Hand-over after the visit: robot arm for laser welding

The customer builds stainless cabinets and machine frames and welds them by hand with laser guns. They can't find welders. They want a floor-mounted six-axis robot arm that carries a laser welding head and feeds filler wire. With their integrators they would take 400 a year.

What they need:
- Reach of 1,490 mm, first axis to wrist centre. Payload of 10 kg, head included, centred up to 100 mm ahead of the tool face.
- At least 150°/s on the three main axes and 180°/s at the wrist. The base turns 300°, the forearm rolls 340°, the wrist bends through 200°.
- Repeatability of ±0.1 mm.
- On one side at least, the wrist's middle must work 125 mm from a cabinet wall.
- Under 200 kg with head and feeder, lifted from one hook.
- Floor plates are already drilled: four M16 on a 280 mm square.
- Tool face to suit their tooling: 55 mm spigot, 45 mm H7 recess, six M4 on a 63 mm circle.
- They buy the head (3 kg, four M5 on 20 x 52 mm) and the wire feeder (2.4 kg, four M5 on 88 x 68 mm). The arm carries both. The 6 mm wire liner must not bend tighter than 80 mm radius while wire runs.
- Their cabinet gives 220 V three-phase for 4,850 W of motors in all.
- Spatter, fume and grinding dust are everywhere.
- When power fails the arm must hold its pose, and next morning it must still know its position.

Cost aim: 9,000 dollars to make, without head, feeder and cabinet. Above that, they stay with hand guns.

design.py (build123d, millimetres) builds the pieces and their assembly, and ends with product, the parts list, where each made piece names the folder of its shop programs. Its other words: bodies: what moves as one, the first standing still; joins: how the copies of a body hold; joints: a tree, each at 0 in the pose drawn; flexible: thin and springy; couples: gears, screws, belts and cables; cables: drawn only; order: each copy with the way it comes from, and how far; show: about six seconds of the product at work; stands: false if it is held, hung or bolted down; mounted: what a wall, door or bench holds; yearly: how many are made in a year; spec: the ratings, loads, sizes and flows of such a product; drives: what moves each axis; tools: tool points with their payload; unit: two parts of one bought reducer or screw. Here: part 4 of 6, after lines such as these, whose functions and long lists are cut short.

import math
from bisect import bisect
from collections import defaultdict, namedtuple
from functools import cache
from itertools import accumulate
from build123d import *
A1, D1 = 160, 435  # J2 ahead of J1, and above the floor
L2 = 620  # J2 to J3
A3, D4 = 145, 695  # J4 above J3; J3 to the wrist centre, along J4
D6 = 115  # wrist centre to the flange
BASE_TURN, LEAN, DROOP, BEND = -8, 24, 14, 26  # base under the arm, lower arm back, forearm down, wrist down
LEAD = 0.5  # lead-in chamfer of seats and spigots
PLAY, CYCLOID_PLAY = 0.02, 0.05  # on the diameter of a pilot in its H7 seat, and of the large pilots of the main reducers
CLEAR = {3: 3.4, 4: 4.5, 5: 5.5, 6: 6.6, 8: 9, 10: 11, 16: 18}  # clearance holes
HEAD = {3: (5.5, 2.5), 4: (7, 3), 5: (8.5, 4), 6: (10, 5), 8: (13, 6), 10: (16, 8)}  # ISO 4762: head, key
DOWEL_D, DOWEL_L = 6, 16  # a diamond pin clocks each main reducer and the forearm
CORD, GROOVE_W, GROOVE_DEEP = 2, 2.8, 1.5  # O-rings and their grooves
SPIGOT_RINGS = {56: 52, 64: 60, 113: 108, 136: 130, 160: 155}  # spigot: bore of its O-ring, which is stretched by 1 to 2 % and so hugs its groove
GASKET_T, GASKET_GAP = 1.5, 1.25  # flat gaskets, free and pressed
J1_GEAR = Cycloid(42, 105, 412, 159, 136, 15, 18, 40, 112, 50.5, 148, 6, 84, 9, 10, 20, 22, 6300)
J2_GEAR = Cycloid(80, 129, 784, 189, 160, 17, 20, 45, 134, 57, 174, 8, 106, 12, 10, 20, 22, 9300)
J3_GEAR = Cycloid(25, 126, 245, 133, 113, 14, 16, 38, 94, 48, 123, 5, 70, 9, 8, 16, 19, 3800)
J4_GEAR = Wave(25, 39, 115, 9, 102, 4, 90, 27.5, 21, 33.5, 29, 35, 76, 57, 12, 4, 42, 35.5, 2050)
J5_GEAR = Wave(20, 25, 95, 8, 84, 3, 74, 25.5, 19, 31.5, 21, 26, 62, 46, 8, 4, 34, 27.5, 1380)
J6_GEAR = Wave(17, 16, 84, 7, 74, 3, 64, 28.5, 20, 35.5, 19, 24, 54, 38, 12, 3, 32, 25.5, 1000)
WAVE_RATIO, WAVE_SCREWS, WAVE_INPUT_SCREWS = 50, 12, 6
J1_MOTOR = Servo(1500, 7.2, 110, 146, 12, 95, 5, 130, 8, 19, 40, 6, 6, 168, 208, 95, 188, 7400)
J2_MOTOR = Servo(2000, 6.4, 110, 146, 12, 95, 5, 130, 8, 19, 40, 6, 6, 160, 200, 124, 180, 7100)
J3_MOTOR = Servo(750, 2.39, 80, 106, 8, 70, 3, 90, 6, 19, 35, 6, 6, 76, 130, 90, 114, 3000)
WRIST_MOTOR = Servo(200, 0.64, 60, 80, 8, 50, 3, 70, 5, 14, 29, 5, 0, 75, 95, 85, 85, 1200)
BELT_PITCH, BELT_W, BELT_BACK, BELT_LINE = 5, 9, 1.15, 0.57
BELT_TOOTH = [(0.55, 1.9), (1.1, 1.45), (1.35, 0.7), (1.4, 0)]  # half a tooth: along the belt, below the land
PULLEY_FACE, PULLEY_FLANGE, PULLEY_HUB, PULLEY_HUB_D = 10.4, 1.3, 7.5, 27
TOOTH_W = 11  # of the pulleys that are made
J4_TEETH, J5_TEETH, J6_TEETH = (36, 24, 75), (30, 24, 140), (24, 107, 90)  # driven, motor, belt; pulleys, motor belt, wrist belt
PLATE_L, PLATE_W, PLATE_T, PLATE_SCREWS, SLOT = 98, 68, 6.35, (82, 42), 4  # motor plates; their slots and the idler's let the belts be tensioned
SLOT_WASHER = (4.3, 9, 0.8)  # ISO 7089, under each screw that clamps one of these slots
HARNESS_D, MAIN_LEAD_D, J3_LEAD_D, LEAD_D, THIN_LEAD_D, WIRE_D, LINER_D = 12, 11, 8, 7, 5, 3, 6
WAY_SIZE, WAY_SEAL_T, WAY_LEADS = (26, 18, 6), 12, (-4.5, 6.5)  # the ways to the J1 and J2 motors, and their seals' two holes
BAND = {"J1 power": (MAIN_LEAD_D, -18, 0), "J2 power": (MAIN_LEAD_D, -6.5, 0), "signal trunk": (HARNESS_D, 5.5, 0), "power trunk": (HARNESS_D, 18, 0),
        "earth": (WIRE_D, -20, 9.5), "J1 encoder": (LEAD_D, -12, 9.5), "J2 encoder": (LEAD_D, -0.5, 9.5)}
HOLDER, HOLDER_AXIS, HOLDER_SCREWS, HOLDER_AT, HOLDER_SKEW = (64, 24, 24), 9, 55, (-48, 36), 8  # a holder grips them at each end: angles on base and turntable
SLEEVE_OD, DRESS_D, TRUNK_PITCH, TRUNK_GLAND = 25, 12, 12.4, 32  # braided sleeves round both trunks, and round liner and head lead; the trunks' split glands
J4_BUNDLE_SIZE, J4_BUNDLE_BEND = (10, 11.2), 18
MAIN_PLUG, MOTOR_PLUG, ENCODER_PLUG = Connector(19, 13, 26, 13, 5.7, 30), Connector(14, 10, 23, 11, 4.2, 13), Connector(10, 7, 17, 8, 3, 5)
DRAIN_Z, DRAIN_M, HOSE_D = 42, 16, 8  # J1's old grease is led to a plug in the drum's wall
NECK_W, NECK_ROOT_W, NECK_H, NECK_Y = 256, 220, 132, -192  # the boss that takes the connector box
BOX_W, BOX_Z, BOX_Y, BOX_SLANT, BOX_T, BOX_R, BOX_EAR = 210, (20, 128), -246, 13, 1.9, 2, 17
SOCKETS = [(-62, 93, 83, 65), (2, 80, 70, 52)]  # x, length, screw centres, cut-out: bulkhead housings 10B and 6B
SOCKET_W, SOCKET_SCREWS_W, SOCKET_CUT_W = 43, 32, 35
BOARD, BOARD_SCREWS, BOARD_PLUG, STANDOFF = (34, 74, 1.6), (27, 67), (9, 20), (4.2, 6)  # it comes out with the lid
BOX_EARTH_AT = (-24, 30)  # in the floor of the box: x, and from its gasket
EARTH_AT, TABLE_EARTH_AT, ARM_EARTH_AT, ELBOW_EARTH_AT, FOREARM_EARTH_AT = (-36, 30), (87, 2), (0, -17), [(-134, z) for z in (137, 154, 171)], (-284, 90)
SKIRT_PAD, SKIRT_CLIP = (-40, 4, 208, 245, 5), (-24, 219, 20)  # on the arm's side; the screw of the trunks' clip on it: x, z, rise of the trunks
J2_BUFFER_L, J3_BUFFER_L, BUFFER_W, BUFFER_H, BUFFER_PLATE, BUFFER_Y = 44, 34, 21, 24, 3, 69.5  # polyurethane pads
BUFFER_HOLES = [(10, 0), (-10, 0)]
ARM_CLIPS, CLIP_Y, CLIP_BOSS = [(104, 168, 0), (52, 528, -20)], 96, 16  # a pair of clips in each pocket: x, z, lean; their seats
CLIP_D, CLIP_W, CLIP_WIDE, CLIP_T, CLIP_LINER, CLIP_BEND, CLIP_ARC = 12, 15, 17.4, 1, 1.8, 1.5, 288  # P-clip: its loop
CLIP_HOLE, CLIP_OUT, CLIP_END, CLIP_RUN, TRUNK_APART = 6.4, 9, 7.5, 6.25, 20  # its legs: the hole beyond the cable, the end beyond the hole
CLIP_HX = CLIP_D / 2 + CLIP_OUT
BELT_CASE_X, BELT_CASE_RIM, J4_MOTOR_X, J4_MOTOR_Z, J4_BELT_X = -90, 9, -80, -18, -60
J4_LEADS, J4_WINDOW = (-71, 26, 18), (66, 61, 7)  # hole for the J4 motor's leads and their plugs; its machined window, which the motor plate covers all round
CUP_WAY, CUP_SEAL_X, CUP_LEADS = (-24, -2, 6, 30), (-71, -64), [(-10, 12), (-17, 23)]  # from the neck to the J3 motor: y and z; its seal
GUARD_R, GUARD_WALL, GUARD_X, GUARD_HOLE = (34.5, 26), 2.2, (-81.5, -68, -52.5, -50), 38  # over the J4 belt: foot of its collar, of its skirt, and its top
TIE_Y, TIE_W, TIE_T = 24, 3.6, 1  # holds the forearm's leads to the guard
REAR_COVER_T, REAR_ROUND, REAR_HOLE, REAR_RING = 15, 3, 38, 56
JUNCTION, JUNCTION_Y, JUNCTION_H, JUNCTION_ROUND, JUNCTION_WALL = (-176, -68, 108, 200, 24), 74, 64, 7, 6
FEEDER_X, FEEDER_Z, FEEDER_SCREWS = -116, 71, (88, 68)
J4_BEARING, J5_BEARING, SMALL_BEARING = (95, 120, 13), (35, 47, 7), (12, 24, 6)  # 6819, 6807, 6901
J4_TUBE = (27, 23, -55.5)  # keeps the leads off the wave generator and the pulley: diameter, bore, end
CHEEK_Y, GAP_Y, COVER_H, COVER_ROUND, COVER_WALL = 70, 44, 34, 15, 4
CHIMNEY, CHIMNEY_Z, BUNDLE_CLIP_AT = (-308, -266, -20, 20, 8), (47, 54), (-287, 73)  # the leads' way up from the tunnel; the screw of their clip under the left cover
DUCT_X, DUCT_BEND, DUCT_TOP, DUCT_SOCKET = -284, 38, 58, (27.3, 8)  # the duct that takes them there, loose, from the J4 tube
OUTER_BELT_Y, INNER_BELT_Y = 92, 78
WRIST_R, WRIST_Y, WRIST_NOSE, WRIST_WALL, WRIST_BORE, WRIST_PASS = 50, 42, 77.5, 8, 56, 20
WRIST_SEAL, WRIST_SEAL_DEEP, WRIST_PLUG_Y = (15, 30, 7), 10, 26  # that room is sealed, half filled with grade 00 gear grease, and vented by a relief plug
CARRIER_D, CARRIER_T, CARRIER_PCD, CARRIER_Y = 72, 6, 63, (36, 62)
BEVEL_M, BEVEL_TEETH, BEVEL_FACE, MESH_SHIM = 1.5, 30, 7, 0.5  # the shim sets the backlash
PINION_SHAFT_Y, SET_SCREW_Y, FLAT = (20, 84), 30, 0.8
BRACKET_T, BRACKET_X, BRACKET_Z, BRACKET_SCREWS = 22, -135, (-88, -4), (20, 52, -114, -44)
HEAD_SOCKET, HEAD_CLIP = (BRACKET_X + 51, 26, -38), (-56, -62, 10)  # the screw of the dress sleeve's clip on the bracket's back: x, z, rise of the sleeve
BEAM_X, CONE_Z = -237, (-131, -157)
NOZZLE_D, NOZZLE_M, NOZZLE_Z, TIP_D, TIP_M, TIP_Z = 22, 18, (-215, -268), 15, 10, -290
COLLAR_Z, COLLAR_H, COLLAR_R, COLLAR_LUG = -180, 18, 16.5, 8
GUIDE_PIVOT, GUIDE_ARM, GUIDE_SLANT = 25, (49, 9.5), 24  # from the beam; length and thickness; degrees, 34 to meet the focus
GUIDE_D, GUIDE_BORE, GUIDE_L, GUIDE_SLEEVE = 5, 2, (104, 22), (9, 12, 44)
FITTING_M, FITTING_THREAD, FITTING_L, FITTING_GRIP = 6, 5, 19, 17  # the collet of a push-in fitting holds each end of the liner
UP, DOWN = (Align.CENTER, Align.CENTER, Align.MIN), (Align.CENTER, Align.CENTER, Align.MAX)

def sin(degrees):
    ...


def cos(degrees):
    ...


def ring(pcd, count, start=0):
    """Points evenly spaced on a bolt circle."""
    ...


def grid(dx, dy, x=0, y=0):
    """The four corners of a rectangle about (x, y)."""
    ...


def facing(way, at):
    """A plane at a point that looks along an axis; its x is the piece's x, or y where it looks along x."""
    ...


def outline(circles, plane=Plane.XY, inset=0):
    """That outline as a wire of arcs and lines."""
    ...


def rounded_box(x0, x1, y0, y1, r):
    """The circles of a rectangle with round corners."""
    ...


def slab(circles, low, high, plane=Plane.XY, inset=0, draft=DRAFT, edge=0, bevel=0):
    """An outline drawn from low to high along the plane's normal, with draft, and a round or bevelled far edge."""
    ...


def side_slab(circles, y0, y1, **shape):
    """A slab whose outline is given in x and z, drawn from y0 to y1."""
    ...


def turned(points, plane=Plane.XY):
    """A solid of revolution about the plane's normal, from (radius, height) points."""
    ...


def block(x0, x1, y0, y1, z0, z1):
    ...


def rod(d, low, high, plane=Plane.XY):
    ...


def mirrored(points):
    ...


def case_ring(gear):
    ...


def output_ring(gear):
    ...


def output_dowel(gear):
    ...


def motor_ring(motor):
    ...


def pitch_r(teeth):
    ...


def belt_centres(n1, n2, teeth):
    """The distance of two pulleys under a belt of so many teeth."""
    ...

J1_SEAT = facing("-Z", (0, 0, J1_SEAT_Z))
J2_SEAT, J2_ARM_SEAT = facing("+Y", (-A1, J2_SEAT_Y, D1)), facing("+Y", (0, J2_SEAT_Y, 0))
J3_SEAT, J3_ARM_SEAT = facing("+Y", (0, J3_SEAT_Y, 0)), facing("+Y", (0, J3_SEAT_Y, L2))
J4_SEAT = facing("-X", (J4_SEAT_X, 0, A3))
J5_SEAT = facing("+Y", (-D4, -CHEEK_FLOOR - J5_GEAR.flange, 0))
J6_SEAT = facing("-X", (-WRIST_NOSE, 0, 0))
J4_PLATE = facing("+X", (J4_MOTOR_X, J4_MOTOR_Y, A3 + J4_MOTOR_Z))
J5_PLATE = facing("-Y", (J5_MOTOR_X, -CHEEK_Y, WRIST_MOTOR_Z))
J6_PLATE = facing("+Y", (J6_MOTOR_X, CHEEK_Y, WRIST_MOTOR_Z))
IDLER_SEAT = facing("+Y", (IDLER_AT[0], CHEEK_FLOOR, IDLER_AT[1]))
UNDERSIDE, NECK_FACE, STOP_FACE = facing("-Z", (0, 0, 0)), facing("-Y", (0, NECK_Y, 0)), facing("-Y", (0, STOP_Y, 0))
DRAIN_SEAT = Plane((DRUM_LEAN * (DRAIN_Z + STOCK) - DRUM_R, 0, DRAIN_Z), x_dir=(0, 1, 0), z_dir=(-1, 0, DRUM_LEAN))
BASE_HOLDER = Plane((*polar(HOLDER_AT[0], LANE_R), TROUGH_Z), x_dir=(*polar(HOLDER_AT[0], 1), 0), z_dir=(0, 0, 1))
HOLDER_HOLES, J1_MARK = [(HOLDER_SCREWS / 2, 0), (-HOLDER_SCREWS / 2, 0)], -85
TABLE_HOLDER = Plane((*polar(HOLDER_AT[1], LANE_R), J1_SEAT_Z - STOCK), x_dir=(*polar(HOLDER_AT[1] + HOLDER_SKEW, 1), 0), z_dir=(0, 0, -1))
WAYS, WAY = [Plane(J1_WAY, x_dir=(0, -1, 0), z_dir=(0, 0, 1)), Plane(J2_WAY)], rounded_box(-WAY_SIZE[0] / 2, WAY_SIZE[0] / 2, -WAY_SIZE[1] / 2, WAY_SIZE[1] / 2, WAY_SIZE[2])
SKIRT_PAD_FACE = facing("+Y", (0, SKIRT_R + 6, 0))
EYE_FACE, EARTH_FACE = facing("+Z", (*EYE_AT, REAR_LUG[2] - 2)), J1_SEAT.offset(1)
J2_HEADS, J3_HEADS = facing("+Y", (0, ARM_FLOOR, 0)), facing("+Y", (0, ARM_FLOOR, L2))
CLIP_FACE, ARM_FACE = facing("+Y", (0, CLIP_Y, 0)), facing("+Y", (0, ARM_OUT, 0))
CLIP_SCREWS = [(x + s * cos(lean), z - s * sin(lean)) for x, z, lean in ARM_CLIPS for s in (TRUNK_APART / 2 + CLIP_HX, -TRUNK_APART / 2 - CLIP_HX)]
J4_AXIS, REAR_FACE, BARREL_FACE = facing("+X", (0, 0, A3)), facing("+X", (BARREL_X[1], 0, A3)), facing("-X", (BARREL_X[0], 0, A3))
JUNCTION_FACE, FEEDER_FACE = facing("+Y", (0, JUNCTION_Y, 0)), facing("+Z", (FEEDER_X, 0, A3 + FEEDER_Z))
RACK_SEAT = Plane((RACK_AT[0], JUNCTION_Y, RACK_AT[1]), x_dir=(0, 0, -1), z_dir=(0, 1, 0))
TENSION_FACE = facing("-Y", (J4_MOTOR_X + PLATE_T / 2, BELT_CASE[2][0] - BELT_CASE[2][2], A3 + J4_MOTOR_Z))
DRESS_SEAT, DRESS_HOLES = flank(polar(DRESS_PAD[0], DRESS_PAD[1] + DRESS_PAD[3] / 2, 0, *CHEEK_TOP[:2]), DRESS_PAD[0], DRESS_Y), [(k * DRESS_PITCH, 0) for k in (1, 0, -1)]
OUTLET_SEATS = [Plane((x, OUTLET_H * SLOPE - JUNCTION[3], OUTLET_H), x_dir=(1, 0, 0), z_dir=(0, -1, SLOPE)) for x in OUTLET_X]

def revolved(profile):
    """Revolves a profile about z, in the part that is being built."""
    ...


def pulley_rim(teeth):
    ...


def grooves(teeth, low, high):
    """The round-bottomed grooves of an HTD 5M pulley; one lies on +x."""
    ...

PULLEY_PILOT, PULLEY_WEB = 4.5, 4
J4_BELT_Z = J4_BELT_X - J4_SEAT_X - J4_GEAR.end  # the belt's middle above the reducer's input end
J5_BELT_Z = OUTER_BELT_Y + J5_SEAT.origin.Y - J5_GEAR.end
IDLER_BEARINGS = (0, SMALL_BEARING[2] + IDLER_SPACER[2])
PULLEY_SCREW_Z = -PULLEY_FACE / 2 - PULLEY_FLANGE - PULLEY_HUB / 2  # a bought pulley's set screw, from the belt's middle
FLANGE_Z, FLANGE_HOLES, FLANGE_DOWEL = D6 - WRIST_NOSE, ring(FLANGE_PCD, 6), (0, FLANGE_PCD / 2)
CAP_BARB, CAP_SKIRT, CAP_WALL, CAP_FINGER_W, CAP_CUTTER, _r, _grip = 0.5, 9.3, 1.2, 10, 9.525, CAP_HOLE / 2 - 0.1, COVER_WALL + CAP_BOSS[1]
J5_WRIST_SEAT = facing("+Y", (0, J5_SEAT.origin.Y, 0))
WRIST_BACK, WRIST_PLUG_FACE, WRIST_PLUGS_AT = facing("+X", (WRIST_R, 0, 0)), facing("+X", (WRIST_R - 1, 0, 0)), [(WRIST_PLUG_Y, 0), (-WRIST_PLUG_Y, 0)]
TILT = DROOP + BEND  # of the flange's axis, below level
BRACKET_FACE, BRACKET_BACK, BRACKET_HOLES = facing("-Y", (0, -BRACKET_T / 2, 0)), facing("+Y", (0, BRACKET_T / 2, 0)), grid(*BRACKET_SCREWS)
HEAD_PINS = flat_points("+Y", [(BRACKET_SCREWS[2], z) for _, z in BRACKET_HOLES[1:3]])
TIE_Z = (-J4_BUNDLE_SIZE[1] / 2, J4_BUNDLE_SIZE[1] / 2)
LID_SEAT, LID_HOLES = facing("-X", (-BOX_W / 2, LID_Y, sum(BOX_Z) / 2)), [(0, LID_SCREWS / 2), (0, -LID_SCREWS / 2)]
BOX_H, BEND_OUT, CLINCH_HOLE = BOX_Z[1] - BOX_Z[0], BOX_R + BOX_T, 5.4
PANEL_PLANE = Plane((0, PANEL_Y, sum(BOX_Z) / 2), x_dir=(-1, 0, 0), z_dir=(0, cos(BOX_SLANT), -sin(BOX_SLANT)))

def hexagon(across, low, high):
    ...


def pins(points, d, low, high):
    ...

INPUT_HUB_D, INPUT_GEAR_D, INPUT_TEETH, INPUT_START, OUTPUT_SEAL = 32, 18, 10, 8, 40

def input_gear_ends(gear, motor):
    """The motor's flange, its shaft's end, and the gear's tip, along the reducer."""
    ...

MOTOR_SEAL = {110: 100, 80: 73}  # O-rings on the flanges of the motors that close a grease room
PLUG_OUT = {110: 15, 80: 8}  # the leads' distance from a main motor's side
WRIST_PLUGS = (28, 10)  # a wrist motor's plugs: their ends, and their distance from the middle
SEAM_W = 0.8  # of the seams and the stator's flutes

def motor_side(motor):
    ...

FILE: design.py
@cache
def servo_body(motor):
    half, hole, flute = motor.frame / 2, motor.pcd / 2 * cos(45), HEAD[motor.m][0] / 2 + 1
    side, out = motor_side(motor), PLUG_OUT.get(motor.frame)
    with BuildPart() as body:
        Box(motor.frame, motor.frame, motor.length if motor is WRIST_MOTOR else motor.body, align=DOWN)
        Cylinder(motor.corner / 2, motor.length, align=DOWN, mode=Mode.INTERSECT)
        add([Rot(0, 0, turn) * slab(rounded_box(hole - flute, half + 20, hole - flute, half + 20, flute), -motor.length, -motor.flange, draft=0) for turn in (0, 90, 180, 270)], mode=Mode.SUBTRACT)
        for z in (motor.flange + 8, 0.7 * motor.body):  # seams between end shield, stator and brake
            add(block(-half, half, -half, half, -z - SEAM_W, -z) - block(SEAM_W - half, half - SEAM_W, SEAM_W - half, half - SEAM_W, -z - SEAM_W, -z), mode=Mode.SUBTRACT)
        add([Rot(0, 0, turn) * block(half - SEAM_W, half, y - 1, y + 1, -0.7 * motor.body, -motor.flange - 8) for turn in (0, 90, 180, 270) for y in (-0.4 * half, 0.4 * half)], mode=Mode.SUBTRACT)
        if motor is WRIST_MOTOR:
            add(block(WRIST_PLUGS[0] - 12, half, -half, half, -motor.length, -motor.body), mode=Mode.SUBTRACT)
            add([block(0, WRIST_PLUGS[0], y - 6, y + 6, -motor.power_z - 7, 7 - motor.power_z) for y in (-WRIST_PLUGS[1], WRIST_PLUGS[1])])
        else:
            if motor is J3_MOTOR:
                add(slab(rounded_box(-side, side, -side, side, 7), -motor.body, -motor.length, draft=0, bevel=2))
            else:  # the encoder's cap
                add(turned([(0, -motor.body), (49, -motor.body), (46, -motor.length + 2), (44, -motor.length), (0, -motor.length)]) & block(-42, 42, -42, 42, -motor.length, 0))
            for z, size in ((motor.power_z, out), (motor.signal_z, 0.75 * out)):
                add(block(side - 20, side + out + 0.4 * size, -size, size, -z - size, size - z))
                add(rod(1.3 * size, side, side + out + 1.1 * size, facing("+X", (0, 0, -z))))
            seal = MOTOR_SEAL[motor.frame] / 2 - 0.4
            add(turned([(seal, 0), (seal, -GROOVE_DEEP), (seal + GROOVE_W, -GROOVE_DEEP), (seal + GROOVE_W, 0)]), mode=Mode.SUBTRACT)
        revolved([(0, 0), (motor.pilot / 2 - PLAY / 2, 0), (motor.pilot / 2 - PLAY / 2, motor.pilot_h - LEAD), (motor.pilot / 2 - LEAD, motor.pilot_h), (0, motor.pilot_h)])
        add(pins(motor_ring(motor), CLEAR[motor.m], -motor.flange, 0) + [rod(motor.shaft + 0.4, -30.3, motor.pilot_h)], mode=Mode.SUBTRACT)
    return body.part


@cache
def servo_shaft(motor):
    """The shaft with its parallel key (DIN 6885) on +x."""
    r = motor.shaft / 2
    with BuildPart() as shaft:
        revolved([(0, -30), (r, -30), (r, motor.shaft_l - LEAD), (r - LEAD, motor.shaft_l), (0, motor.shaft_l)])
        add(block(0, r + (2.5 if motor.key > 5 else 2), -motor.key / 2, motor.key / 2, motor.pilot_h + 3, motor.shaft_l - 2))
        if motor.end_m:
            add(rod(motor.end_m, motor.shaft_l - 16, motor.shaft_l), mode=Mode.SUBTRACT)
    return shaft.part


@cache
def make_pulley(teeth, bore, key=0):
    """A flanged HTD 5M pulley, the belt's middle on z = 0, its hub below, its set screw on +x."""
    rim, face, out, low = pulley_rim(teeth), PULLEY_FACE / 2, PULLEY_FACE / 2 + PULLEY_FLANGE, PULLEY_SCREW_Z - PULLEY_HUB / 2
    with BuildPart() as pulley:
        revolved([(bore / 2, low), (PULLEY_HUB_D / 2, low), (PULLEY_HUB_D / 2, -out), (rim + 2.5, -out), (rim + 2.5, -face), (rim, -face), (rim, face), (rim + 2.5, face), (rim + 2.5, out), (bore / 2, out)])
        add(grooves(teeth, -face, face), mode=Mode.SUBTRACT)
        add(rod(4, 0, PULLEY_HUB_D, facing("+X", (0, 0, PULLEY_SCREW_Z))), mode=Mode.SUBTRACT)
        if key:
            add(block(0, bore / 2 + 2.3, -key / 2, key / 2, low, out), mode=Mode.SUBTRACT)
    return pulley.part


class Belt:
    """A belt from the pulley on the plane first, which has a groove on its x, to the pulley on the axis through a point."""

    def __init__(self, first, through, n1, n2, teeth):
        to = first.to_local_coords(Vector(through))
        self.r1, self.r2, self.teeth, self.c = pitch_r(n1), pitch_r(n2), teeth, belt_centres(n1, n2, teeth)
        self.slant, turn = math.asin((self.r1 - self.r2) / self.c), math.atan2(to.Y, to.X)
        self.run = self.c * math.cos(self.slant)
        self.shift = (math.pi / 2 - self.slant + turn) * self.r1 % BELT_PITCH
        self.place = first.location * Rot(0, 0, math.degrees(turn))
        self.second = self.place * Pos(self.c, 0, 0) * Rot(0, 0, math.degrees(math.pi / 2 - self.slant - (self.shift - self.run) % BELT_PITCH / self.r2))

    def point(self, s, h):
        """The point s along the pitch line, clockwise from the top of the first pulley, and h outside it."""
        r1, r2, a, s = self.r1, self.r2, self.slant, s % (self.teeth * BELT_PITCH)
        if s < self.run:
            return (r1 + h) * math.sin(a) + s * math.cos(a), (r1 + h) * math.cos(a) - s * math.sin(a)
        if (s := s - self.run) < r2 * (math.pi - 2 * a):
            return self.c + (r2 + h) * math.sin(a + s / r2), (r2 + h) * math.cos(a + s / r2)
        if (s := s - r2 * (math.pi - 2 * a)) < self.run:
            return self.c + (r2 + h) * math.sin(a) - s * math.cos(a), -(r2 + h) * math.cos(a) - s * math.sin(a)
        return (r1 + h) * math.sin(a - (s - self.run) / r1), -(r1 + h) * math.cos(a - (s - self.run) / r1)


def make_belt(belt):
    half = [(u, -BELT_LINE - deep) for u, deep in BELT_TOOTH]
    inside = [belt.point(belt.shift + k * BELT_PITCH + u, h) for k in range(belt.teeth) for u, h in [(-u, h) for u, h in half[::-1]] + half]
    outside = outline([(0, 0, belt.r1 + BELT_BACK), (belt.c, 0, belt.r2 + BELT_BACK)])
    with BuildPart() as part:
        extrude(Face(outside, [Wire.make_polygon(inside)]), amount=BELT_W / 2, both=True)
    return part.part


BEVEL_CONE = BEVEL_M * BEVEL_TEETH / 2 / sin(45)
J6_INPUT_S = WRIST_NOSE - J6_GEAR.end  # the J6 reducer's input end, from the wrist centre


def on_cone(distance, height, across=0):
    """A point of a mitre gear's tooth: along the pitch cone from its apex, and above the cone at the large end."""
    k = distance / BEVEL_CONE
    return k * (BEVEL_CONE + height) * sin(45), k * across, k * (BEVEL_CONE - height) * cos(45)


def mitre_gear(hub):
    """A spiral mitre gear with its apex at the origin and a tooth on +x; hub continues its profile from the back. The teeth are drawn straight"""
    base, flank, root = BEVEL_CONE * cos(20), [], -1.25 * BEVEL_M
    involute = lambda r: math.tan(a := math.acos(min(base / r, 1))) - a
    for height in (root - 0.5, -1.2, -0.6, 0, 0.5, 1, BEVEL_M):
        r = BEVEL_CONE + height
        angle = (math.pi * BEVEL_M / 4 - 0.04) / BEVEL_CONE + involute(BEVEL_CONE) - involute(r)
        flank.append((r * math.cos(angle) - BEVEL_CONE, r * math.sin(angle)))
    tooth = Solid.make_loft([Wire.make_polygon([on_cone(at, h, w) for h, w in flank + mirrored(flank)]) for at in (BEVEL_CONE - BEVEL_FACE, BEVEL_CONE)], ruled=True)
    with BuildPart() as gear:
        revolved([on_cone(BEVEL_CONE - BEVEL_FACE - 0.3, root)[::2], on_cone(BEVEL_CONE + 0.3, root)[::2], on_cone(BEVEL_CONE + 0.3, root - 2.5)[::2], *hub])
        add([Rot(0, 0, 360 * k / BEVEL_TEETH) * tooth for k in range(BEVEL_TEETH)])
    return gear.part


def make_bevel_pinion():
    bore, end = SMALL_BEARING[0] / 2, CARRIER_Y[0] - MESH_SHIM
    with BuildPart() as gear:
        add(mitre_gear([(12, 26), (12, end - 1), (bore + 1.75, end - 1), (bore + 1.75, end), (bore, end), (bore, PINION_SHAFT_Y[0]), (15, PINION_SHAFT_Y[0])]))
        add(rod(4, 0, 14, facing("+X", (0, 0, SET_SCREW_Y))), mode=Mode.SUBTRACT)
    return gear.part


def make_bevel_wheel():
    pilot, web = J6_GEAR.in_d / 2, J6_INPUT_S - PULLEY_WEB
    with BuildPart() as gear:
        add(mitre_gear([(pilot + 3, 27), (pilot + 3, J6_INPUT_S + 4), (pilot, J6_INPUT_S + 4), (pilot, J6_INPUT_S), (J6_GEAR.bore / 2, J6_INPUT_S), (J6_GEAR.bore / 2, web), (15.8, web), (15.8, 18.9)]))
        add(pins(ring(J6_GEAR.in_pcd, WAVE_INPUT_SCREWS), CLEAR[3], web, J6_INPUT_S), mode=Mode.SUBTRACT)
    return gear.part


SOCKET_FLANGE, INSERT_BACK, INSERT_FRONT, MODULE_PITCH, PIN_L = 4, 20, 18, 20, 10


def make_socket_housing(socket):
    """A rectangular bulkhead housing with its two locking levers; z = 0 is the panel's face."""
    _, length, centres, cut = socket
    with BuildPart() as housing:
        add(slab(rounded_box(-SOCKET_W / 2, SOCKET_W / 2, -length / 2, length / 2, 4), 0, SOCKET_FLANGE, draft=0))
        add(slab(rounded_box(-SOCKET_W / 2 + 1, SOCKET_W / 2 - 1, -cut / 2 - 4, cut / 2 + 4, 4), 0, 21, draft=0))
        for s in (1, -1):
            for x in (-SOCKET_W / 2 - 1, SOCKET_W / 2 + 1):
                add(slab([(s * (cut / 2 - 14), 12, 5), (s * (cut / 2 + 9), 22, 3)], x - 1, x + 1, Plane.YZ, draft=0))
            add(rod(4, -SOCKET_W / 2 - 3, SOCKET_W / 2 + 3, facing("+X", (0, s * (cut / 2 - 14), 12))))
            add(block(-11, 11, *sorted((s * (cut / 2 + 3), s * (cut / 2 + 14))), 16, 23))
        add(block(1 - SOCKET_CUT_W / 2, SOCKET_CUT_W / 2 - 1, 1 - cut / 2, cut / 2 - 1, 0, 30), mode=Mode.SUBTRACT)
        add(pins(grid(SOCKET_SCREWS_W, centres), CLEAR[4], 0, SOCKET_FLANGE), mode=Mode.SUBTRACT)
    return housing.part


def insert_block(socket):
    return block(1 - SOCKET_CUT_W / 2, SOCKET_CUT_W / 2 - 1, 1 - socket[3] / 2, socket[3] / 2 - 1, -INSERT_BACK, INSERT_FRONT)


def make_power_insert():
    """Three male modules, each with three 40 A pins for a main motor, and four of 10 A; the cabinet's cable has the shrouded female contacts."""
    with BuildPart() as insert:
        add(insert_block(SOCKETS[0]))
        with BuildSketch(Plane.XY.offset(INSERT_FRONT)):
            with GridLocations(1, MODULE_PITCH, 1, 3):
                Rectangle(SOCKET_CUT_W - 5, MODULE_PITCH - 2)
        extrude(amount=-PIN_L - 1, mode=Mode.SUBTRACT)
        with BuildSketch(Plane.XY.offset(INSERT_FRONT - PIN_L - 1)):
            with Locations((0, -3.5)), GridLocations(9, MODULE_PITCH, 3, 3):
                Circle(2)
            with Locations((0, 4.5)), GridLocations(7, MODULE_PITCH, 4, 3):
                Circle(0.8)
        extrude(amount=PIN_L)
    return insert.part


def make_signal_insert():
    """Two modules of 25 contacts."""
    with BuildPart() as insert:
        add(insert_block(SOCKETS[1]))
        with BuildSketch(Plane.XY.offset(INSERT_FRONT)):
            with GridLocations(5, 4.2, 5, 10):
                Circle(1)
        extrude(amount=-8, mode=Mode.SUBTRACT)
    return insert.part


@cache
def make_port(d, head):
    """A capped round socket or bulkhead coupling with a fine thread for its nut."""
    with BuildPart() as port:
        revolved([(0, -9), (d / 2, -9), (d / 2, 0), (head / 2, 0), (head / 2, 9), (head / 2 - 1, 10), *([(0, 10)] if d > 12 else [(4, 10), (4, 2), (0, 2)])])
    return port.part


GLAND_SIZES = {32: (36, 30), 12: (15, 18)}  # across flats, height


@cache
def make_gland(m, cable, count=1):
    """A split gland, which closes round made-up cables. Drawn closed, as one piece"""
    across, high = GLAND_SIZES[m]
    with BuildPart() as gland:
        revolved([(0, -9), (m / 2, -9), (m / 2, 0), (across / 2 - 0.5, 0), (across / 2 - 0.5, 0.8 * high), (0.4 * across, high), (0, high)])
        add([hexagon(across, 0, 0.2 * high), hexagon(across, 0.4 * high, 0.7 * high)])
        add(rod(m - 5, -9, 0), mode=Mode.SUBTRACT)
        with GridLocations(1, TRUNK_PITCH, 1, count):
            Hole(cable / 2, high)
    return gland.part


OUTLET_OUT, OUTLET_FLANGE, M12_GRIP, ANGLED_END = 12, 3, 8, (26, 0, 13)


@cache
def make_rear_socket():
    """IEC 61076-2-101; it goes in from behind the wall with its tail, and a nut holds it."""
    with BuildPart() as socket:
        revolved([(0, -JUNCTION_WALL), (6, -JUNCTION_WALL), (6, OUTLET_OUT), (4.2, OUTLET_OUT), (4.2, OUTLET_OUT - M12_GRIP), (0, OUTLET_OUT - M12_GRIP)])
        add(hexagon(15, -JUNCTION_WALL - OUTLET_FLANGE, -JUNCTION_WALL))
    return socket.part


@cache
def make_angled_plug():
    """The end of an M12 cordset, whose shell carries the screen on; z = 0 is the socket's end, and the lead leaves along x."""
    out, _, high = ANGLED_END
    with BuildPart() as plug:
        revolved([(0, 0), (6, 0), (6, -M12_GRIP), (7.5, -M12_GRIP), (7.5, 3), (6.5, 3), (6.5, high + 4), (4.5, high + 6), (0, high + 6)])
        add(turned([(0, 0), (5, 0), (5, out - 10), (3.5, out), (0, out)], facing("+X", (0, 0, high))))
    return plug.part


@cache
def make_clinch_nut():
    with BuildPart() as nut:
        revolved([(2, -0.9), (CLINCH_HOLE / 2, -0.9), (CLINCH_HOLE / 2, 0), (3.95, 0), (3.95, 2), (2, 2)])
    return nut.part


def make_hole_plug():
    r, high, wall = REAR_HOLE / 2 - 0.1, 9, COVER_WALL + 3.1
    with BuildPart() as plug:
        revolved([(0, -high), (r - 0.4, -high), (r + CAP_BARB, -wall - 0.4), (r + CAP_BARB, -wall), (r, -wall), (r, -LEAD), (r + LEAD, 0), (r - 1.2, 0), (r - 1.2, 1.2 - high), (0, 1.2 - high)])
    return plug.part


RUBBER_GRIP, WAY_GRIP, BUSH_GRIP = 1, 0.75, 0.5  # the rubber seals and the bush are so much larger than their holes, a side


def make_lead_seal():
    with BuildPart() as seal:
        add(slab(rounded_box(*CHIMNEY), *CHIMNEY_Z, inset=-RUBBER_GRIP, draft=0))
        with Locations((DUCT_X, 0)):
            Hole(J4_TUBE[0] / 2 - BUSH_GRIP, CHIMNEY_Z[1])
    return seal.part


@cache
def make_way_seal():
    with BuildPart() as seal:
        add(slab(WAY, 0, WAY_SEAL_T, inset=-WAY_GRIP, draft=0))
        for x, d in zip(WAY_LEADS, (MAIN_LEAD_D, LEAD_D)):
            with Locations((x, 0)):
                Hole(d / 2, WAY_SEAL_T)
    return seal.part


def make_cup_seal():
    y0, y1, z0, z1 = CUP_WAY
    with BuildPart() as seal:
        add(block(*CUP_SEAL_X, y0 - WAY_GRIP, y1 + WAY_GRIP, z0 - WAY_GRIP, z1 + WAY_GRIP))
        add([rod(d, *CUP_SEAL_X, facing("+X", (0, *place))) for d, place in zip((J3_LEAD_D, THIN_LEAD_D), CUP_LEADS)], mode=Mode.SUBTRACT)
    return seal.part


BUSH_LEADS, BUSH_L = (3, -4), 8


def make_lead_bush():
    with BuildPart() as bush:
        Cylinder(J4_LEADS[2] / 2 + BUSH_GRIP, BUSH_L, align=DOWN)
        for x, d in zip(BUSH_LEADS, (LEAD_D, THIN_LEAD_D)):
            with Locations((x, 0)):
                Hole(d / 2, BUSH_L)
    return bush.part

@cache
def make_harness_holder():
    """A rubber insert grips each cable. Drawn closed, as one piece"""
    wide, long, high = HOLDER
    with BuildPart() as holder:
        Box(wide, long, high, align=UP)
        chamfer(holder.edges().filter_by(Axis.Z), 3)
        add([rod(d, -long, long, facing("+Y", (u, 0, HOLDER_AXIS + v))) for d, u, v in BAND.values()], mode=Mode.SUBTRACT)
        with Locations(HOLDER_HOLES):
            Hole(CLEAR[4] / 2, high)
    return holder.part


def make_cable_tie():
    low, high = GUARD_X[2] + TIE_T, GUARD_X[3] + J4_BUNDLE_SIZE[0]
    with BuildPart() as tie:
        add(block(-TIE_W / 2, TIE_W / 2, TIE_Z[0] - TIE_T, TIE_Z[1] + TIE_T, low - TIE_T, high + TIE_T))
        add(block(-TIE_W / 2 - 1, TIE_W / 2 + 1, TIE_Z[1], TIE_Z[1] + 5, high - 4, high + TIE_T))
        add(block(-TIE_W, TIE_W, *TIE_Z, low, high), mode=Mode.SUBTRACT)
    return tie.part


@cache
def make_clip_band(d):
    hole, end = d / 2 + CLIP_OUT, d / 2 + CLIP_OUT + CLIP_END
    r, b = d / 2 + CLIP_LINER + CLIP_T / 2, CLIP_BEND + CLIP_T / 2  # to the middle of the band: the loop, the upper leg's bend
    zl, zu = r + CLIP_T / 2, 1.5 * CLIP_T + 0.2
    fall = math.asin((zl - zu - b) / (r + b))
    xb = (r + b) * math.cos(fall)
    deg = math.degrees(fall)
    with BuildPart() as band:
        with BuildLine(Plane.XZ) as path:
            Line((end, CLIP_T / 2), (0, CLIP_T / 2))
            CenterArc((0, zl), r, -90, -270 - deg)
            CenterArc((xb, zu + b), b, 180 - deg, 90 + deg)
            Line((xb, zu), (end, zu))
        with BuildSketch(Plane(origin=(end, 0, CLIP_T / 2), x_dir=(0, 1, 0), z_dir=(-1, 0, 0))):
            Rectangle(CLIP_W, CLIP_T)
        sweep(path=path.line)
        with Locations((hole, 0)):
            Cylinder(CLIP_HOLE / 2, 10, mode=Mode.SUBTRACT)
        fillet(band.edges().filter_by(Axis.Z).group_by(Axis.X)[-1], 0.4 * CLIP_W)  # the legs' rounded ends
    return band.part


@cache
def make_clip_liner(d):
    r = d / 2 + CLIP_LINER  # the band's inside
    zl = r + CLIP_T
    with BuildPart() as liner:
        with BuildSketch(Plane.YZ) as channel:  # a channel that grips the band's edges
            with Locations((0, (CLIP_T + CLIP_LINER - 0.8) / 2)):
                Rectangle(CLIP_WIDE, CLIP_T + CLIP_LINER + 0.8)
            with Locations((0, CLIP_T / 2)):
                Rectangle(CLIP_W + 0.1, CLIP_T + 0.1, mode=Mode.SUBTRACT)
            with Locations((0, -0.5)):
                Rectangle(CLIP_W - 4, 1.2, mode=Mode.SUBTRACT)
        extrude(amount=CLIP_RUN)
        revolve(channel.sketch, axis=Axis((0, 0, zl), (0, 1, 0)), revolution_arc=CLIP_ARC)
        split(bisect_by=Plane.XY)  # the screw presses the lips flat on the face below
    return liner.part


@cache
def make_liner_fitting():
    with BuildPart() as fitting:
        revolved([(0, -FITTING_THREAD), (FITTING_M / 2, -FITTING_THREAD), (FITTING_M / 2, 0), (5.8, 0), (5.8, FITTING_L - 3), (4.3, FITTING_L - 3), (4.3, FITTING_L - 1.5),
                  (5.8, FITTING_L - 1.5), (5.8, FITTING_L), (0, FITTING_L)])
        add(hexagon(12, 0, 4))
        add([rod(LINER_D, FITTING_L - FITTING_GRIP, FITTING_L), rod(3, -FITTING_THREAD, FITTING_L)], mode=Mode.SUBTRACT)
    return fitting.part


HOSE_END, BULKHEAD_HEAD = 21, 10


def make_drain_fitting():
    with BuildPart() as fitting:
        revolved([(0, -8), (5, -8), (5, 0), (6.9, 0), (6.9, HOSE_END - 2.5), (5.5, HOSE_END - 2.5), (5.5, HOSE_END), (0, HOSE_END)])
        add(hexagon(14, 0, 5))
        Hole(3, HOSE_END)
    return fitting.part


def make_drain_bulkhead():
    with BuildPart() as bulkhead:
        revolved([(0, -HOSE_END - 3), (6.9, -HOSE_END - 3), (6.9, -9), (DRAIN_M / 2, -9), (DRAIN_M / 2, 0), (0, 0)])
        add(hexagon(19, 0, BULKHEAD_HEAD))
        add([rod(10, 0, BULKHEAD_HEAD), rod(6, -HOSE_END - 3, 0)], mode=Mode.SUBTRACT)
    return bulkhead.part


PANEL_GRIP, PLUG_NOSE, PIGTAIL = 5, 9, 12  # a receptacle's mouth stands so far ahead of its flange


def plug_nose(kind, play):
    """With its key on one side."""
    w, h, low = kind.wide / 2 - 1.1 + play, kind.high / 2 - 1.3 + play, PANEL_GRIP - PLUG_NOSE - play
    return [block(-w, w, -h, h, low, PANEL_GRIP), block(1 - play, 2.5 + play, 0, h + 0.6, low, PANEL_GRIP)]


@cache
def make_receptacle(kind):
    """It snaps into a panel, which lies between its flange on z = 0 and two sprung barbs. The contacts are not drawn"""
    w, h = kind.wide / 2, kind.high / 2
    with BuildPart() as receptacle:
        add([block(-w, w, -h, h, PANEL_GRIP - kind.receptacle, PANEL_GRIP), block(-w, w, -h - 1.2, h + 1.2, -1.2, 0)])
        with BuildSketch(Plane.XZ):
            Polygon((-w - 0.6, BOX_T + 0.1), (w + 0.6, BOX_T + 0.1), (w + 0.6, BOX_T + 0.6), (w, PANEL_GRIP), (-w, PANEL_GRIP), (-w - 0.6, BOX_T + 0.6), align=None)
        extrude(amount=h / 2, both=True)
        add(plug_nose(kind, 0.1), mode=Mode.SUBTRACT)
    return receptacle.part


@cache
def make_plug(kind):
    w, h = kind.wide / 2, kind.high / 2
    with BuildPart() as plug:
        add([block(-w, w, -h, h, PANEL_GRIP, PANEL_GRIP + kind.plug), *plug_nose(kind, 0)])
        add(block(-1.5, 1.5, h, h + 2, PANEL_GRIP - 2.5, PANEL_GRIP + kind.plug - 2))  # latch
    return plug.part


CONNECTORS = {"Main motor": MAIN_PLUG, "Motor": MOTOR_PLUG, "Encoder": ENCODER_PLUG}
MAIN_PINS, ENCODER_PINS = [(0, 10), (0, -7)], [(-8, 4), (-8, -7)]  # where the tails of J1 and J2 leave the two inserts


@cache
def make_earth_tag():
    with BuildPart() as tag:
        add(slab([(0, 0, 4), (-12, 0, 2)], 0, 0.8, draft=0))
        add(rod(3.6, 8, 16, facing("-X", (0, 0, 1.9))))
        Hole(2.15, 2)
    return tag.part


FEEDER_FOOT, FEEDER_KNOBS = 6, [(46, -6, 88, 112), (-22, -12, 84, 112)]
FEEDER_MOTOR = (0, 44, 30, -122)  # x, z, radius, end
FEEDER_WIRE, FEEDER_RISE, FEEDER_SOCKET = (2, 54), 20, (0, 38, 17)  # the outlet rises, so that the liner clears the turning forearm
FEEDER_OUTLET = Plane((-52, FEEDER_WIRE[0], FEEDER_WIRE[1] + 4), x_dir=(0, 1, 0), z_dir=(-cos(FEEDER_RISE), 0, sin(FEEDER_RISE)))


def make_feeder():
    """A two-roll wire feeder with its gear motor; z = 0 is its foot."""
    x, z, r, end = FEEDER_MOTOR
    with BuildPart() as feeder:
        add(slab(rounded_box(-54, 54, -41, 41, 6), 0, FEEDER_FOOT, draft=0))
        add(side_slab([(49, 8, 4), (48, 86, 6), (-8, 90, 8), (-34, 76, 8), (-50, 44, 5), (-50, 8, 4)], -25, 28, draft=0))
        add(block(44, 56, -14, 17, 26, 84), mode=Mode.SUBTRACT)  # the wire's inlet, between the pressure arms
        add(turned([(0, 20), (r + 4, 20), (r + 4, 44), (r, 48), (r, -end - 3), (r - 3, -end), (13, -end), (13, 6 - end), (0, 6 - end)], facing("-Y", (x, 0, z))))
        add([rod(12, 0, 58, facing("+X", (0, *FEEDER_WIRE))), rod(14, -20, 0, FEEDER_OUTLET)])
        add(rod(FITTING_M, -FITTING_THREAD - 2, 0, FEEDER_OUTLET), mode=Mode.SUBTRACT)
        add(rod(12, 20, FEEDER_SOCKET[1], facing("+Y", (FEEDER_SOCKET[0], 0, FEEDER_SOCKET[2]))))
        for roll in (-20, 20):
            add(rod(30, 26, 36, facing("+Y", (roll, 0, 46))))
        add(pins(grid(*FEEDER_SCREWS), CLEAR[5], 0, FEEDER_FOOT), mode=Mode.SUBTRACT)
        for x, y, low, top in FEEDER_KNOBS:
            add(rod(8, low - 8, top - 7, Plane((x, y, 0))))
    return feeder.part


@cache
def make_feeder_knob():
    with BuildPart() as knob:
        revolved([(0, -5), (4, -5), (4, -16), (8, -16), (10, -13), (10, -5), (6, 0), (0, 0)])
    return knob.part


FIBRE_AT = (-150, 32)


def make_laser_head():
    """A wobble welding head: camera, mirror housing, fibre socket and window drawer."""
    beam, side = Plane((BEAM_X, 0, 0)), BRACKET_T / 2
    with BuildPart() as head:
        add(slab(rounded_box(BEAM_X - 28, BRACKET_X - 2, -25, 25, 3), -66, 10, draft=0, bevel=2))
        add(slab(rounded_box(BEAM_X + 50, BRACKET_X + 39, side, 52, 3), -80, 6, draft=0, bevel=2))
        add(slab(rounded_box(BEAM_X - 48, BEAM_X - 27, -27, 27, 3), -62, 15, draft=0, bevel=2))  # mirror motor cover
        add(slab(rounded_box(BEAM_X - 27, BEAM_X + 30, -26, 26, 3), -65, CONE_Z[0], draft=0, bevel=2))
        add(slab(rounded_box(BEAM_X + 62, BRACKET_X - 6, -30, 0, 2), -74, 2, draft=0))  # water block
        add(slab(rounded_box(BEAM_X - 18, BEAM_X + 18, -18, 18, 3), 9, 20, draft=0, bevel=3))
        add(turned([(0, 19), (13, 19), (13, 54), (14.5, 55), (14.5, 80), (0, 80)], beam))
        add(slab(rounded_box(BEAM_X - 23, BEAM_X + 23, -23, 23, 2), 79, 126, draft=0, bevel=1.5))  # camera
        add(rod(6, 125, 138, beam))
        add(turned([(0, 5), (18, 5), (18, 12), (13, 14), (13, 56), (14.5, 57), (14.5, 70), (13.5, 71), (14.5, 72), (14.5, 107), (11, 112), (7, 112), (7, 100), (0, 100)], Plane((*FIBRE_AT, 0))))
        add(block(BEAM_X + 34, BEAM_X + 66, -8, 22, 9, 22))  # mirror driver
        add(rod(12, -14, 0, facing("+X", HEAD_SOCKET)))
        add([block(BEAM_X + x, BEAM_X + x + w, -25.1, -22, -58, -26) for x, w in ((-20, 8), (-4, 16), (44, 12))], mode=Mode.SUBTRACT)
        add(block(BEAM_X - 20, BEAM_X + 22, -29, -20, -126, -100))  # window drawer
        add([rod(9, 25, 36, facing("-Y", (BEAM_X + x, 0, -113))) for x in (-14, 16)])
        add([rod(10, 25, 40, facing("+X", (BEAM_X, y, z))) for y, z in ((-8, -92), (10, -116))])  # gas and water couplings
        add([rod(5, side, side + 11, facing("+Y", (x, 0, z))) for x, z in BRACKET_HOLES], mode=Mode.SUBTRACT)
        add([BRACKET_BACK.location * pin for pin in pins(HEAD_PINS, 4, 0, 6)], mode=Mode.SUBTRACT)
        for y, screws in ((27, grid(9, 62, BEAM_X - 38, -24)), (26, grid(44, 20, BEAM_X + 1.5, -82)), (30, grid(22, 62, BEAM_X + 79, -36))):  # of its covers
            add([facing("-Y", (x, -y, z)).location * (rod(5.5, -2, 1) - (rod(4.5, -2, -0.3) - hexagon(2, -1.8, 0))) for x, z in screws], mode=Mode.SUBTRACT)
        add(rod(16, CONE_Z[0], CONE_Z[0] + 8, beam), mode=Mode.SUBTRACT)
    return head.part


def make_head_cone():
    with BuildPart() as cone:
        revolved([(8, CONE_Z[0]), (20, CONE_Z[0]), (20, CONE_Z[0] - 8), (13, CONE_Z[1]), (NOZZLE_M / 2, CONE_Z[1]), (NOZZLE_M / 2, CONE_Z[1] + 11), (8, CONE_Z[1] + 11)])
    return cone.part


# ================================================================ The links' frames, in the pose as drawn
BASE = Rot(0, 0, BASE_TURN)
TABLE = Location()
ARM_AT = Pos(-A1, 0, D1) * Rot(0, LEAN, 0)
ELBOW = ARM_AT * Pos(0, 0, L2) * Rot(0, -LEAN - DROOP, 0)
FOREARM = ELBOW * Pos(0, 0, A3)
WRIST_TURN = Pos(-D4, 0, 0) * Rot(0, -BEND, 0)
WRIST_AT = FOREARM * WRIST_TURN
TOOL = WRIST_AT * Pos(-D6, 0, 0) * Rot(0, TILT, 0)
FLIP, RADIAL = Rot(180, 0, 0), Rot(0, 90, 0)


def on(frame, plane, x=0, y=0, z=0):
    return frame * plane.location * Pos(x, y, z)


def at(place, x=0, y=0, z=0):
    return [round(v, 4) for v in (place * Pos(x, y, z)).position]


def way(place, x=0, y=0, z=1):
    return [round(v, 6) for v in (place * Pos(x, y, z)).position - place.position]


# Main drives: the reducer's case, its output, the turn of the motor's plugs, and the two links
Drive = namedtuple("Drive", "gear motor case output turn case_body output_body")
MAIN = {"J1": Drive(J1_GEAR, J1_MOTOR, on(TABLE, J1_SEAT), on(BASE, J1_SEAT), 0, "turntable", "base"),
        "J2": Drive(J2_GEAR, J2_MOTOR, on(TABLE, J2_SEAT), on(ARM_AT, J2_ARM_SEAT), 90, "turntable", "lower arm"),
        "J3": Drive(J3_GEAR, J3_MOTOR, on(ELBOW, J3_SEAT), on(ARM_AT, J3_ARM_SEAT), 180, "elbow", "lower arm")}
INPUT_AT = {joint: d.case * Rot(0, 0, d.turn) for joint, d in MAIN.items()}
MOTOR_AT = {joint: INPUT_AT[joint] * Pos(0, 0, input_gear_ends(d.gear, d.motor)[0]) for joint, d in MAIN.items()}

# Wrist drives
J4_UNIT, J5_UNIT, J6_UNIT = on(ELBOW, J4_SEAT), on(FOREARM, J5_SEAT), on(WRIST_AT, J6_SEAT)
J5_OUTPUT, J6_INPUT = on(WRIST_AT, J5_WRIST_SEAT), J6_UNIT * Rot(0, 0, 180 / BEVEL_TEETH)
J4_PULLEY, J5_PULLEY = J4_UNIT * FLIP * Pos(0, 0, J4_GEAR.end), J5_UNIT * FLIP * Pos(0, 0, J5_GEAR.end)
PINION, BEVEL_WHEEL = on(WRIST_AT, facing("+Y", (0, 0, 0))), J6_INPUT * Pos(0, 0, -WRIST_NOSE)
BEARING_CAP, IDLER_POST = on(FOREARM, facing("+Y", (-D4, 0, 0))), on(FOREARM, IDLER_SEAT)
PLATES = [on(ELBOW, J4_PLATE), on(FOREARM, J5_PLATE), on(FOREARM, J6_PLATE)]
WRIST_MOTORS = [PLATES[0] * Rot(0, 0, 90), PLATES[1], PLATES[2] * Rot(0, 0, 180)]
J4_BELT = Belt(Plane(J4_PULLEY * Pos(0, 0, J4_BELT_Z)), at(PLATES[0]), *J4_TEETH)
J5_BELT = Belt(Plane(J5_PULLEY * Pos(0, 0, J5_BELT_Z)), at(PLATES[1]), *J5_TEETH)
PINION_PULLEY = PINION * Pos(0, 0, INNER_BELT_Y)
WRIST_BELT = Belt(Plane(PINION_PULLEY), at(IDLER_POST), J6_TEETH[0], J6_TEETH[0], J6_TEETH[2])
J6_BELT = Belt(Plane(WRIST_BELT.second * Pos(0, 0, OUTER_BELT_Y - INNER_BELT_Y)), at(PLATES[2]), J6_TEETH[0], *J6_TEETH[:2])
IDLER = WRIST_BELT.second * Pos(0, 0, -TOOTH_W / 2)
MOTOR_PULLEYS = [belt.second for belt in (J4_BELT, J5_BELT, J6_BELT)]
MOTOR_SHAFTS = [pulley * Pos(0, 0, -z) for pulley, z in zip(MOTOR_PULLEYS, (J4_BELT_X - J4_MOTOR_X, OUTER_BELT_Y - CHEEK_Y, OUTER_BELT_Y - CHEEK_Y))]
SMALL_BEARINGS = [*(PINION * Pos(0, 0, y) for y in (CARRIER_Y[0], CARRIER_Y[1] - SMALL_BEARING[2])), *(IDLER * Pos(0, 0, z) for z in IDLER_BEARINGS)]

# Covers, fittings and the head
NECK, PANEL = on(BASE, NECK_FACE), on(BASE, PANEL_PLANE) * Rot(0, 180, 0)
HATCH, DRAIN = on(BASE, LID_SEAT), on(BASE, DRAIN_SEAT)
LID_TOP = HATCH * Pos(0, 0, GASKET_GAP + BOX_T) * FLIP
BOARD_PLACE = LID_TOP * Pos(0, 0, STANDOFF[1])
CLIPS = [on(ARM_AT, CLIP_FACE, x, -z) * Rot(0, 0, ARM_CLIPS[k // 2][2] + 180 * (k % 2)) * Pos(-CLIP_HX, 0) for k, (x, z) in enumerate(CLIP_SCREWS)]
SIDES = [on(FOREARM, facing("-Y", (0, -CHEEK_Y, 0))), on(FOREARM, facing("+Y", (0, CHEEK_Y, 0)))]
PRESSED = Pos(0, 0, GASKET_GAP)
SIDE_GASKETS = [SIDES[0], SIDES[1] * Pos(0, 0, GASKET_T) * FLIP]
HOLDERS, LINER_GUIDE = [on(BASE, BASE_HOLDER), on(TABLE, TABLE_HOLDER)], on(FOREARM, DRESS_SEAT, *DRESS_HOLES[-1]) * Rot(0, 0, 90) * Pos(-CLIP_HX, 0)
GUARD_AT, BUSH_AT, TENSION_AT = on(ELBOW, J4_AXIS), on(ELBOW, J4_AXIS, *J4_LEADS[:2], J4_MOTOR_X), on(ELBOW, TENSION_FACE)
WRIST_SEAL_AT = on(WRIST_AT, WRIST_BACK, z=-WRIST_SEAL_DEEP)
BOX_EARTH = BASE * Pos(BOX_EARTH_AT[0], NECK_Y - GASKET_GAP - BOX_EARTH_AT[1], BOX_Z[0] + BOX_T)
ELBOW_TAGS = [on(ELBOW, JUNCTION_FACE, x, -z) for x, z in ELBOW_EARTH_AT]  # from the power trunk, to the lower arm, to the forearm
EARTH_TAGS = [NECK * Pos(*EARTH_AT) * Rot(0, 0, 180), on(TABLE, EARTH_FACE, *mirrored([TABLE_EARTH_AT])[0]) * Rot(0, 0, 90), ELBOW_TAGS[0], BOX_EARTH,
              on(ARM_AT, J3_HEADS, *ARM_EARTH_AT), SIDES[0] * Pos(*FOREARM_EARTH_AT), *ELBOW_TAGS[1:]]
TRUNK_CLIP = on(TABLE, SKIRT_PAD_FACE, SKIRT_CLIP[0], -SKIRT_CLIP[1]) * Rot(0, 0, 90 + SKIRT_CLIP[2]) * Pos(-SLEEVE_OD / 2 - CLIP_OUT, 0)
BUNDLE_CLIP, RACK_PLACE = SIDES[0] * Pos(*BUNDLE_CLIP_AT) * Rot(0, 0, 90) * Pos(-CLIP_HX, 0), on(ELBOW, RACK_SEAT)
JUNCTION_AT, REAR_AT, FEEDER = on(ELBOW, JUNCTION_FACE), on(ELBOW, REAR_FACE), on(ELBOW, FEEDER_FACE)
JUNCTION_COVER, REAR_COVER, SIDE_COVERS = JUNCTION_AT * PRESSED, REAR_AT * PRESSED, [side * PRESSED for side in SIDES]
ADAPTER, BEAM = J6_UNIT * Pos(0, 0, FLANGE_Z), TOOL * Pos(BEAM_X, 0, 0)
COLLAR_AT = BEAM * Pos(0, 0, COLLAR_Z)
LINK_AT = COLLAR_AT * Pos(GUIDE_PIVOT, 0, 0) * Rot(0, GUIDE_SLANT, 0)
GUIDE_AT = LINK_AT * Pos(GUIDE_ARM[0], 0, 0)
LINER_ENDS = [on(FEEDER, FEEDER_OUTLET), GUIDE_AT * Pos(0, 0, GUIDE_SLEEVE[2])]
OUTLETS = [on(JUNCTION_COVER, seat) for seat in OUTLET_SEATS]
CORD_ENDS = [OUTLETS[0] * Pos(0, 0, OUTLET_OUT) * Rot(0, 0, -45), on(FEEDER, facing("+Y", FEEDER_SOCKET)),
             OUTLETS[1] * Pos(0, 0, OUTLET_OUT) * Rot(0, 0, -115), on(TOOL, facing("+X", HEAD_SOCKET))]
BRACKET_CLIP = on(TOOL, BRACKET_BACK, HEAD_CLIP[0], -HEAD_CLIP[1]) * Rot(0, 0, -90 - HEAD_CLIP[2]) * Pos(-CLIP_HX, 0)

# ================================================================ Order of assembly; it also places the standard parts
# Cap screws are class 12.9; all but those of covers and earth tags are set with medium thread locker.
PLACES, JOINS = defaultdict(list), []
BODIES = {"base": [],
          "turntable": ["Turntable-1", "J1 dog-1", "Eye bolt-1", "Lifting eye-1", "Earth tag-2"],
          "lower arm": ["Lower arm-1", "Earth tag-5"],
          "elbow": ["Elbow-1", "J4 reducer housing-1", "J4 bearing outer ring-1", "Motor plate-1", "Wrist motor-1", "J4 belt-1", "Rear cover-1", "Connector bracket-1", "Cup seal-1", "Earth tag-7", "Earth tag-8",
                    "Junction cover-1", "Wire feeder-1", "Feeder knob-1", "Feeder knob-2", "Hole plug-1", "Earth tag-3", "Belt guard-1", "Cable tie-1", "Lead bush-1", "Rear gasket-1", "Junction gasket-1"],
          "forearm": ["Forearm-1", "J4 reducer output-1", "J4 sleeve-1", "J4 tube-1", "Lead duct-1", "Earth tag-6", "J4 bearing inner ring-1", "J5 reducer housing-1", "Bearing cap-1",
                      "J5 bearing outer ring-1", "Motor plate-2", "Motor plate-3", "Wrist motor-2", "Wrist motor-3", "J5 belt-1", "J6 motor belt-1", "J6 wrist belt-1",
                      "Idler post-1", "Bearing inner ring-3", "Bearing inner ring-4", "Left cover-1", "Right cover-1", "Wrist cap-1", "Wrist cap-2", "Lead seal-1",
                      "Side gasket-1", "Side gasket-2"],
          "wrist": ["Wrist housing-1", "Wrist seal-1", "Pinion seal-1", "Tube bearing outer ring-1", "J5 reducer output-1", "J6 reducer housing-1", "Pinion carrier-1", "J5 bearing inner ring-1", "Bearing outer ring-1", "Bearing outer ring-2"],
          "flange": ["Tool flange-1", "J6 tube-1", "Tube bearing inner ring-1", "J6 reducer output-1", "Tool adapter-1", "Head bracket-1", "Laser head-1", "Head cone-1", "Nozzle tube-1", "Nozzle tip-1",
                     "Guide collar-1", "Guide link-1", "Wire guide-1", "Liner socket-1"],
          "J1 rotor": [], "J2 rotor": [], "J3 rotor": [],
          "J4 input": ["J4 wave generator-1", "J4 pulley-1"], "J4 rotor": ["Wrist motor shaft-1", "Motor pulley-1"],
          "J5 input": ["J5 wave generator-1", "J5 pulley-1"], "J5 rotor": ["Wrist motor shaft-2", "Motor pulley-2"],
          "J6 input": ["J6 wave generator-1", "Bevel wheel-1"], "J6 rotor": ["Wrist motor shaft-3", "Motor pulley-3"],
          "J6 pinion": ["Pinion shaft-1", "Bevel pinion-1", "Pinion pulley-1", "Bearing inner ring-1", "Bearing inner ring-2"],
          "J6 idler": ["Idler pulley-1", "Bearing outer ring-3", "Bearing outer ring-4"]}
for joint, d in MAIN.items():
    BODIES[d.case_body] += [f"{joint} reducer case-1", f"{joint} motor-1"]
    BODIES[d.output_body] += [f"{joint} reducer output-1"]
    BODIES[f"{joint} rotor"] += [f"{joint} motor shaft-1", f"{joint} input gear-1"]


def put(copies, place, travel):
    """The step that brings these copies in from the +z of a place."""
    return {"put": [copies] if isinstance(copies, str) else copies, "from": way(place), "travel": travel}


def fit(name, body, place, points=((0, 0),), z=0, travel=60, joined=None):
    """Places copies of a standard part on a body, and gives the step that puts them in."""
    copies = [f"{name}-{len(PLACES[name]) + k + 1}" for k in range(len(points))]
    PLACES[name] += [place * Pos(x, y, z) for x, y in points]
    BODIES[body] += copies
    JOINS.extend([copy, *joined] for copy in copies if joined)
    return put(copies, place, travel)


def group(name, *steps):
    return {"group": name, "steps": list(steps)}


def first(*copies):
    return {"put": list(copies)}


def rings(name, k=1):
    return [f"{name} inner ring-{k}", f"{name} outer ring-{k}"]


def wave_unit(joint):
    return [f"{joint} reducer housing-1", f"{joint} reducer output-1", f"{joint} wave generator-1"]


def o_ring(bore, body, place, z):
    return fit(f"O-ring {bore}x2", body, place, z=z)


def main_drive(joint, case_screw, motor_screw, fill):
    """A cycloidal reducer and its motor, each with its seal, go into the link that holds the case."""
    d, motor = MAIN[joint], MOTOR_AT[joint] * FLIP
    face, _, tip = input_gear_ends(d.gear, d.motor)
    return [group(f"{joint} reducer", first(f"{joint} reducer case-1", f"{joint} reducer output-1", f"{joint} input gear-1"), spigot_seal(d.gear.pilot, d.case_body, d.case, -d.gear.rear / 2)),
            put(f"@{joint} reducer", d.case, 160),
            fit(case_screw, d.case_body, d.case, case_ring(d.gear), d.gear.flange, 90),
            group(f"{joint} motor", first(f"{joint} motor-1", f"{joint} motor shaft-1"), o_ring(MOTOR_SEAL[d.motor.frame], d.case_body, MOTOR_AT[joint], CORD / 2 - GROOVE_DEEP)),
            put(f"@{joint} motor", motor, 340),
            fit(motor_screw, d.case_body, motor, motor_ring(d.motor), d.motor.flange, 300),
            fit("Grease plug", d.case_body, d.case * FLIP, [fill], -face, 300),
            fit("Screw M6x40", f"{joint} rotor", d.case, z=tip, travel=100),
            o_ring(OUTPUT_SEAL, d.output_body, d.output, d.gear.out_z + CORD / 2 - GROOVE_DEEP)]


def output_pin(joint, link):
    """The pin is pressed into the bare link, and its diamond head slips into the reducer's output: the main bearings see no press."""
    d = MAIN[joint]
    return fit("Dowel 6x16", d.output_body, d.output * FLIP, [output_dowel(d.gear)], -d.gear.out_z - DOWEL_L / 2, joined=(link, "press"))


def output_screws(joint, screw, heads, travel, drain="Grease plug"):
    d = MAIN[joint]
    return [fit(screw, d.output_body, heads, output_ring(d.gear), travel=travel), fit(drain, d.output_body, heads, travel=travel)]


def slot_screws(body, place, points, z):
    return [fit("Washer M4", body, place, points, z), fit("Screw M4x14", body, place, points, z + SLOT_WASHER[2])]  # tightened to 3 N m


def wrist_motor(k, body):
    """A wrist motor gets its plate and pulley on the bench, and goes in through its window."""
    name, motor = f"J{k + 4} motor", WRIST_MOTORS[k] * FLIP
    return [group(name, first(f"Wrist motor-{k + 1}", f"Wrist motor shaft-{k + 1}"), put(f"Motor plate-{k + 1}", PLATES[k], 40),
                  fit("Screw M5x14", body, motor, motor_ring(WRIST_MOTOR), WRIST_MOTOR.flange, 110), put(f"Motor pulley-{k + 1}", PLATES[k], 40),
                  fit("Set screw M4x5", f"J{k + 4} rotor", MOTOR_PULLEYS[k] * Pos(0, 0, PULLEY_SCREW_Z) * RADIAL, z=WRIST_MOTOR.shaft / 2 + 2 + 5)),
            put(f"@{name}", PLATES[k], 140),
            *slot_screws(body, PLATES[k], grid(*PLATE_SCREWS), PLATE_T)]


def input_pulley_steps(joint, gear, place):
    return [put(f"{joint} pulley-1", place, 60), fit("Screw M3x8", f"{joint} input", place, ring(gear.in_pcd, WAVE_INPUT_SCREWS), PULLEY_WEB)]


def earth(k, body, travel, screw="Button screw M4x8"):
    return [put(f"Earth tag-{k + 1}", EARTH_TAGS[k], travel), fit("Lock washer M4", body, EARTH_TAGS[k], z=0.8, travel=travel),
            fit(screw, body, EARTH_TAGS[k], z=1.3, travel=travel)]


def belts(*copies):
    return [{"put": [copy], "in_place": "wound"} for copy in copies]  # endless belts, laid round the flanged pulley and slid on to the plain one

def spigot_seal(d, body, place, z):
    return {"put": o_ring(SPIGOT_RINGS[d], body, place, z)["put"], "in_place": "opened"}  # stretched over the spigot


def buffer(name, body, seat):
    return [fit(name, body, seat, travel=20), fit("Screw M4x12", body, seat, BUFFER_HOLES, BUFFER_PLATE, 40)]


def holder(k, body, travel):
    return [fit("Harness holder", body, HOLDERS[k], travel=travel), fit("Screw M4x30", body, HOLDERS[k], HOLDER_HOLES, HOLDER[2], travel)]


def p_clip(body, clip, name="Clip", d=CLIP_D):
    hole = [(d / 2 + CLIP_OUT, 0)]
    return [put([*fit(f"{name} band", body, clip)["put"], *fit(f"{name} liner", body, clip)["put"]], clip, 60),
            fit("Washer M6", body, clip, hole, CLIP_LEGS), fit("Screw M6x12", body, clip, hole, CLIP_LEGS + WASHER_T, 70)]
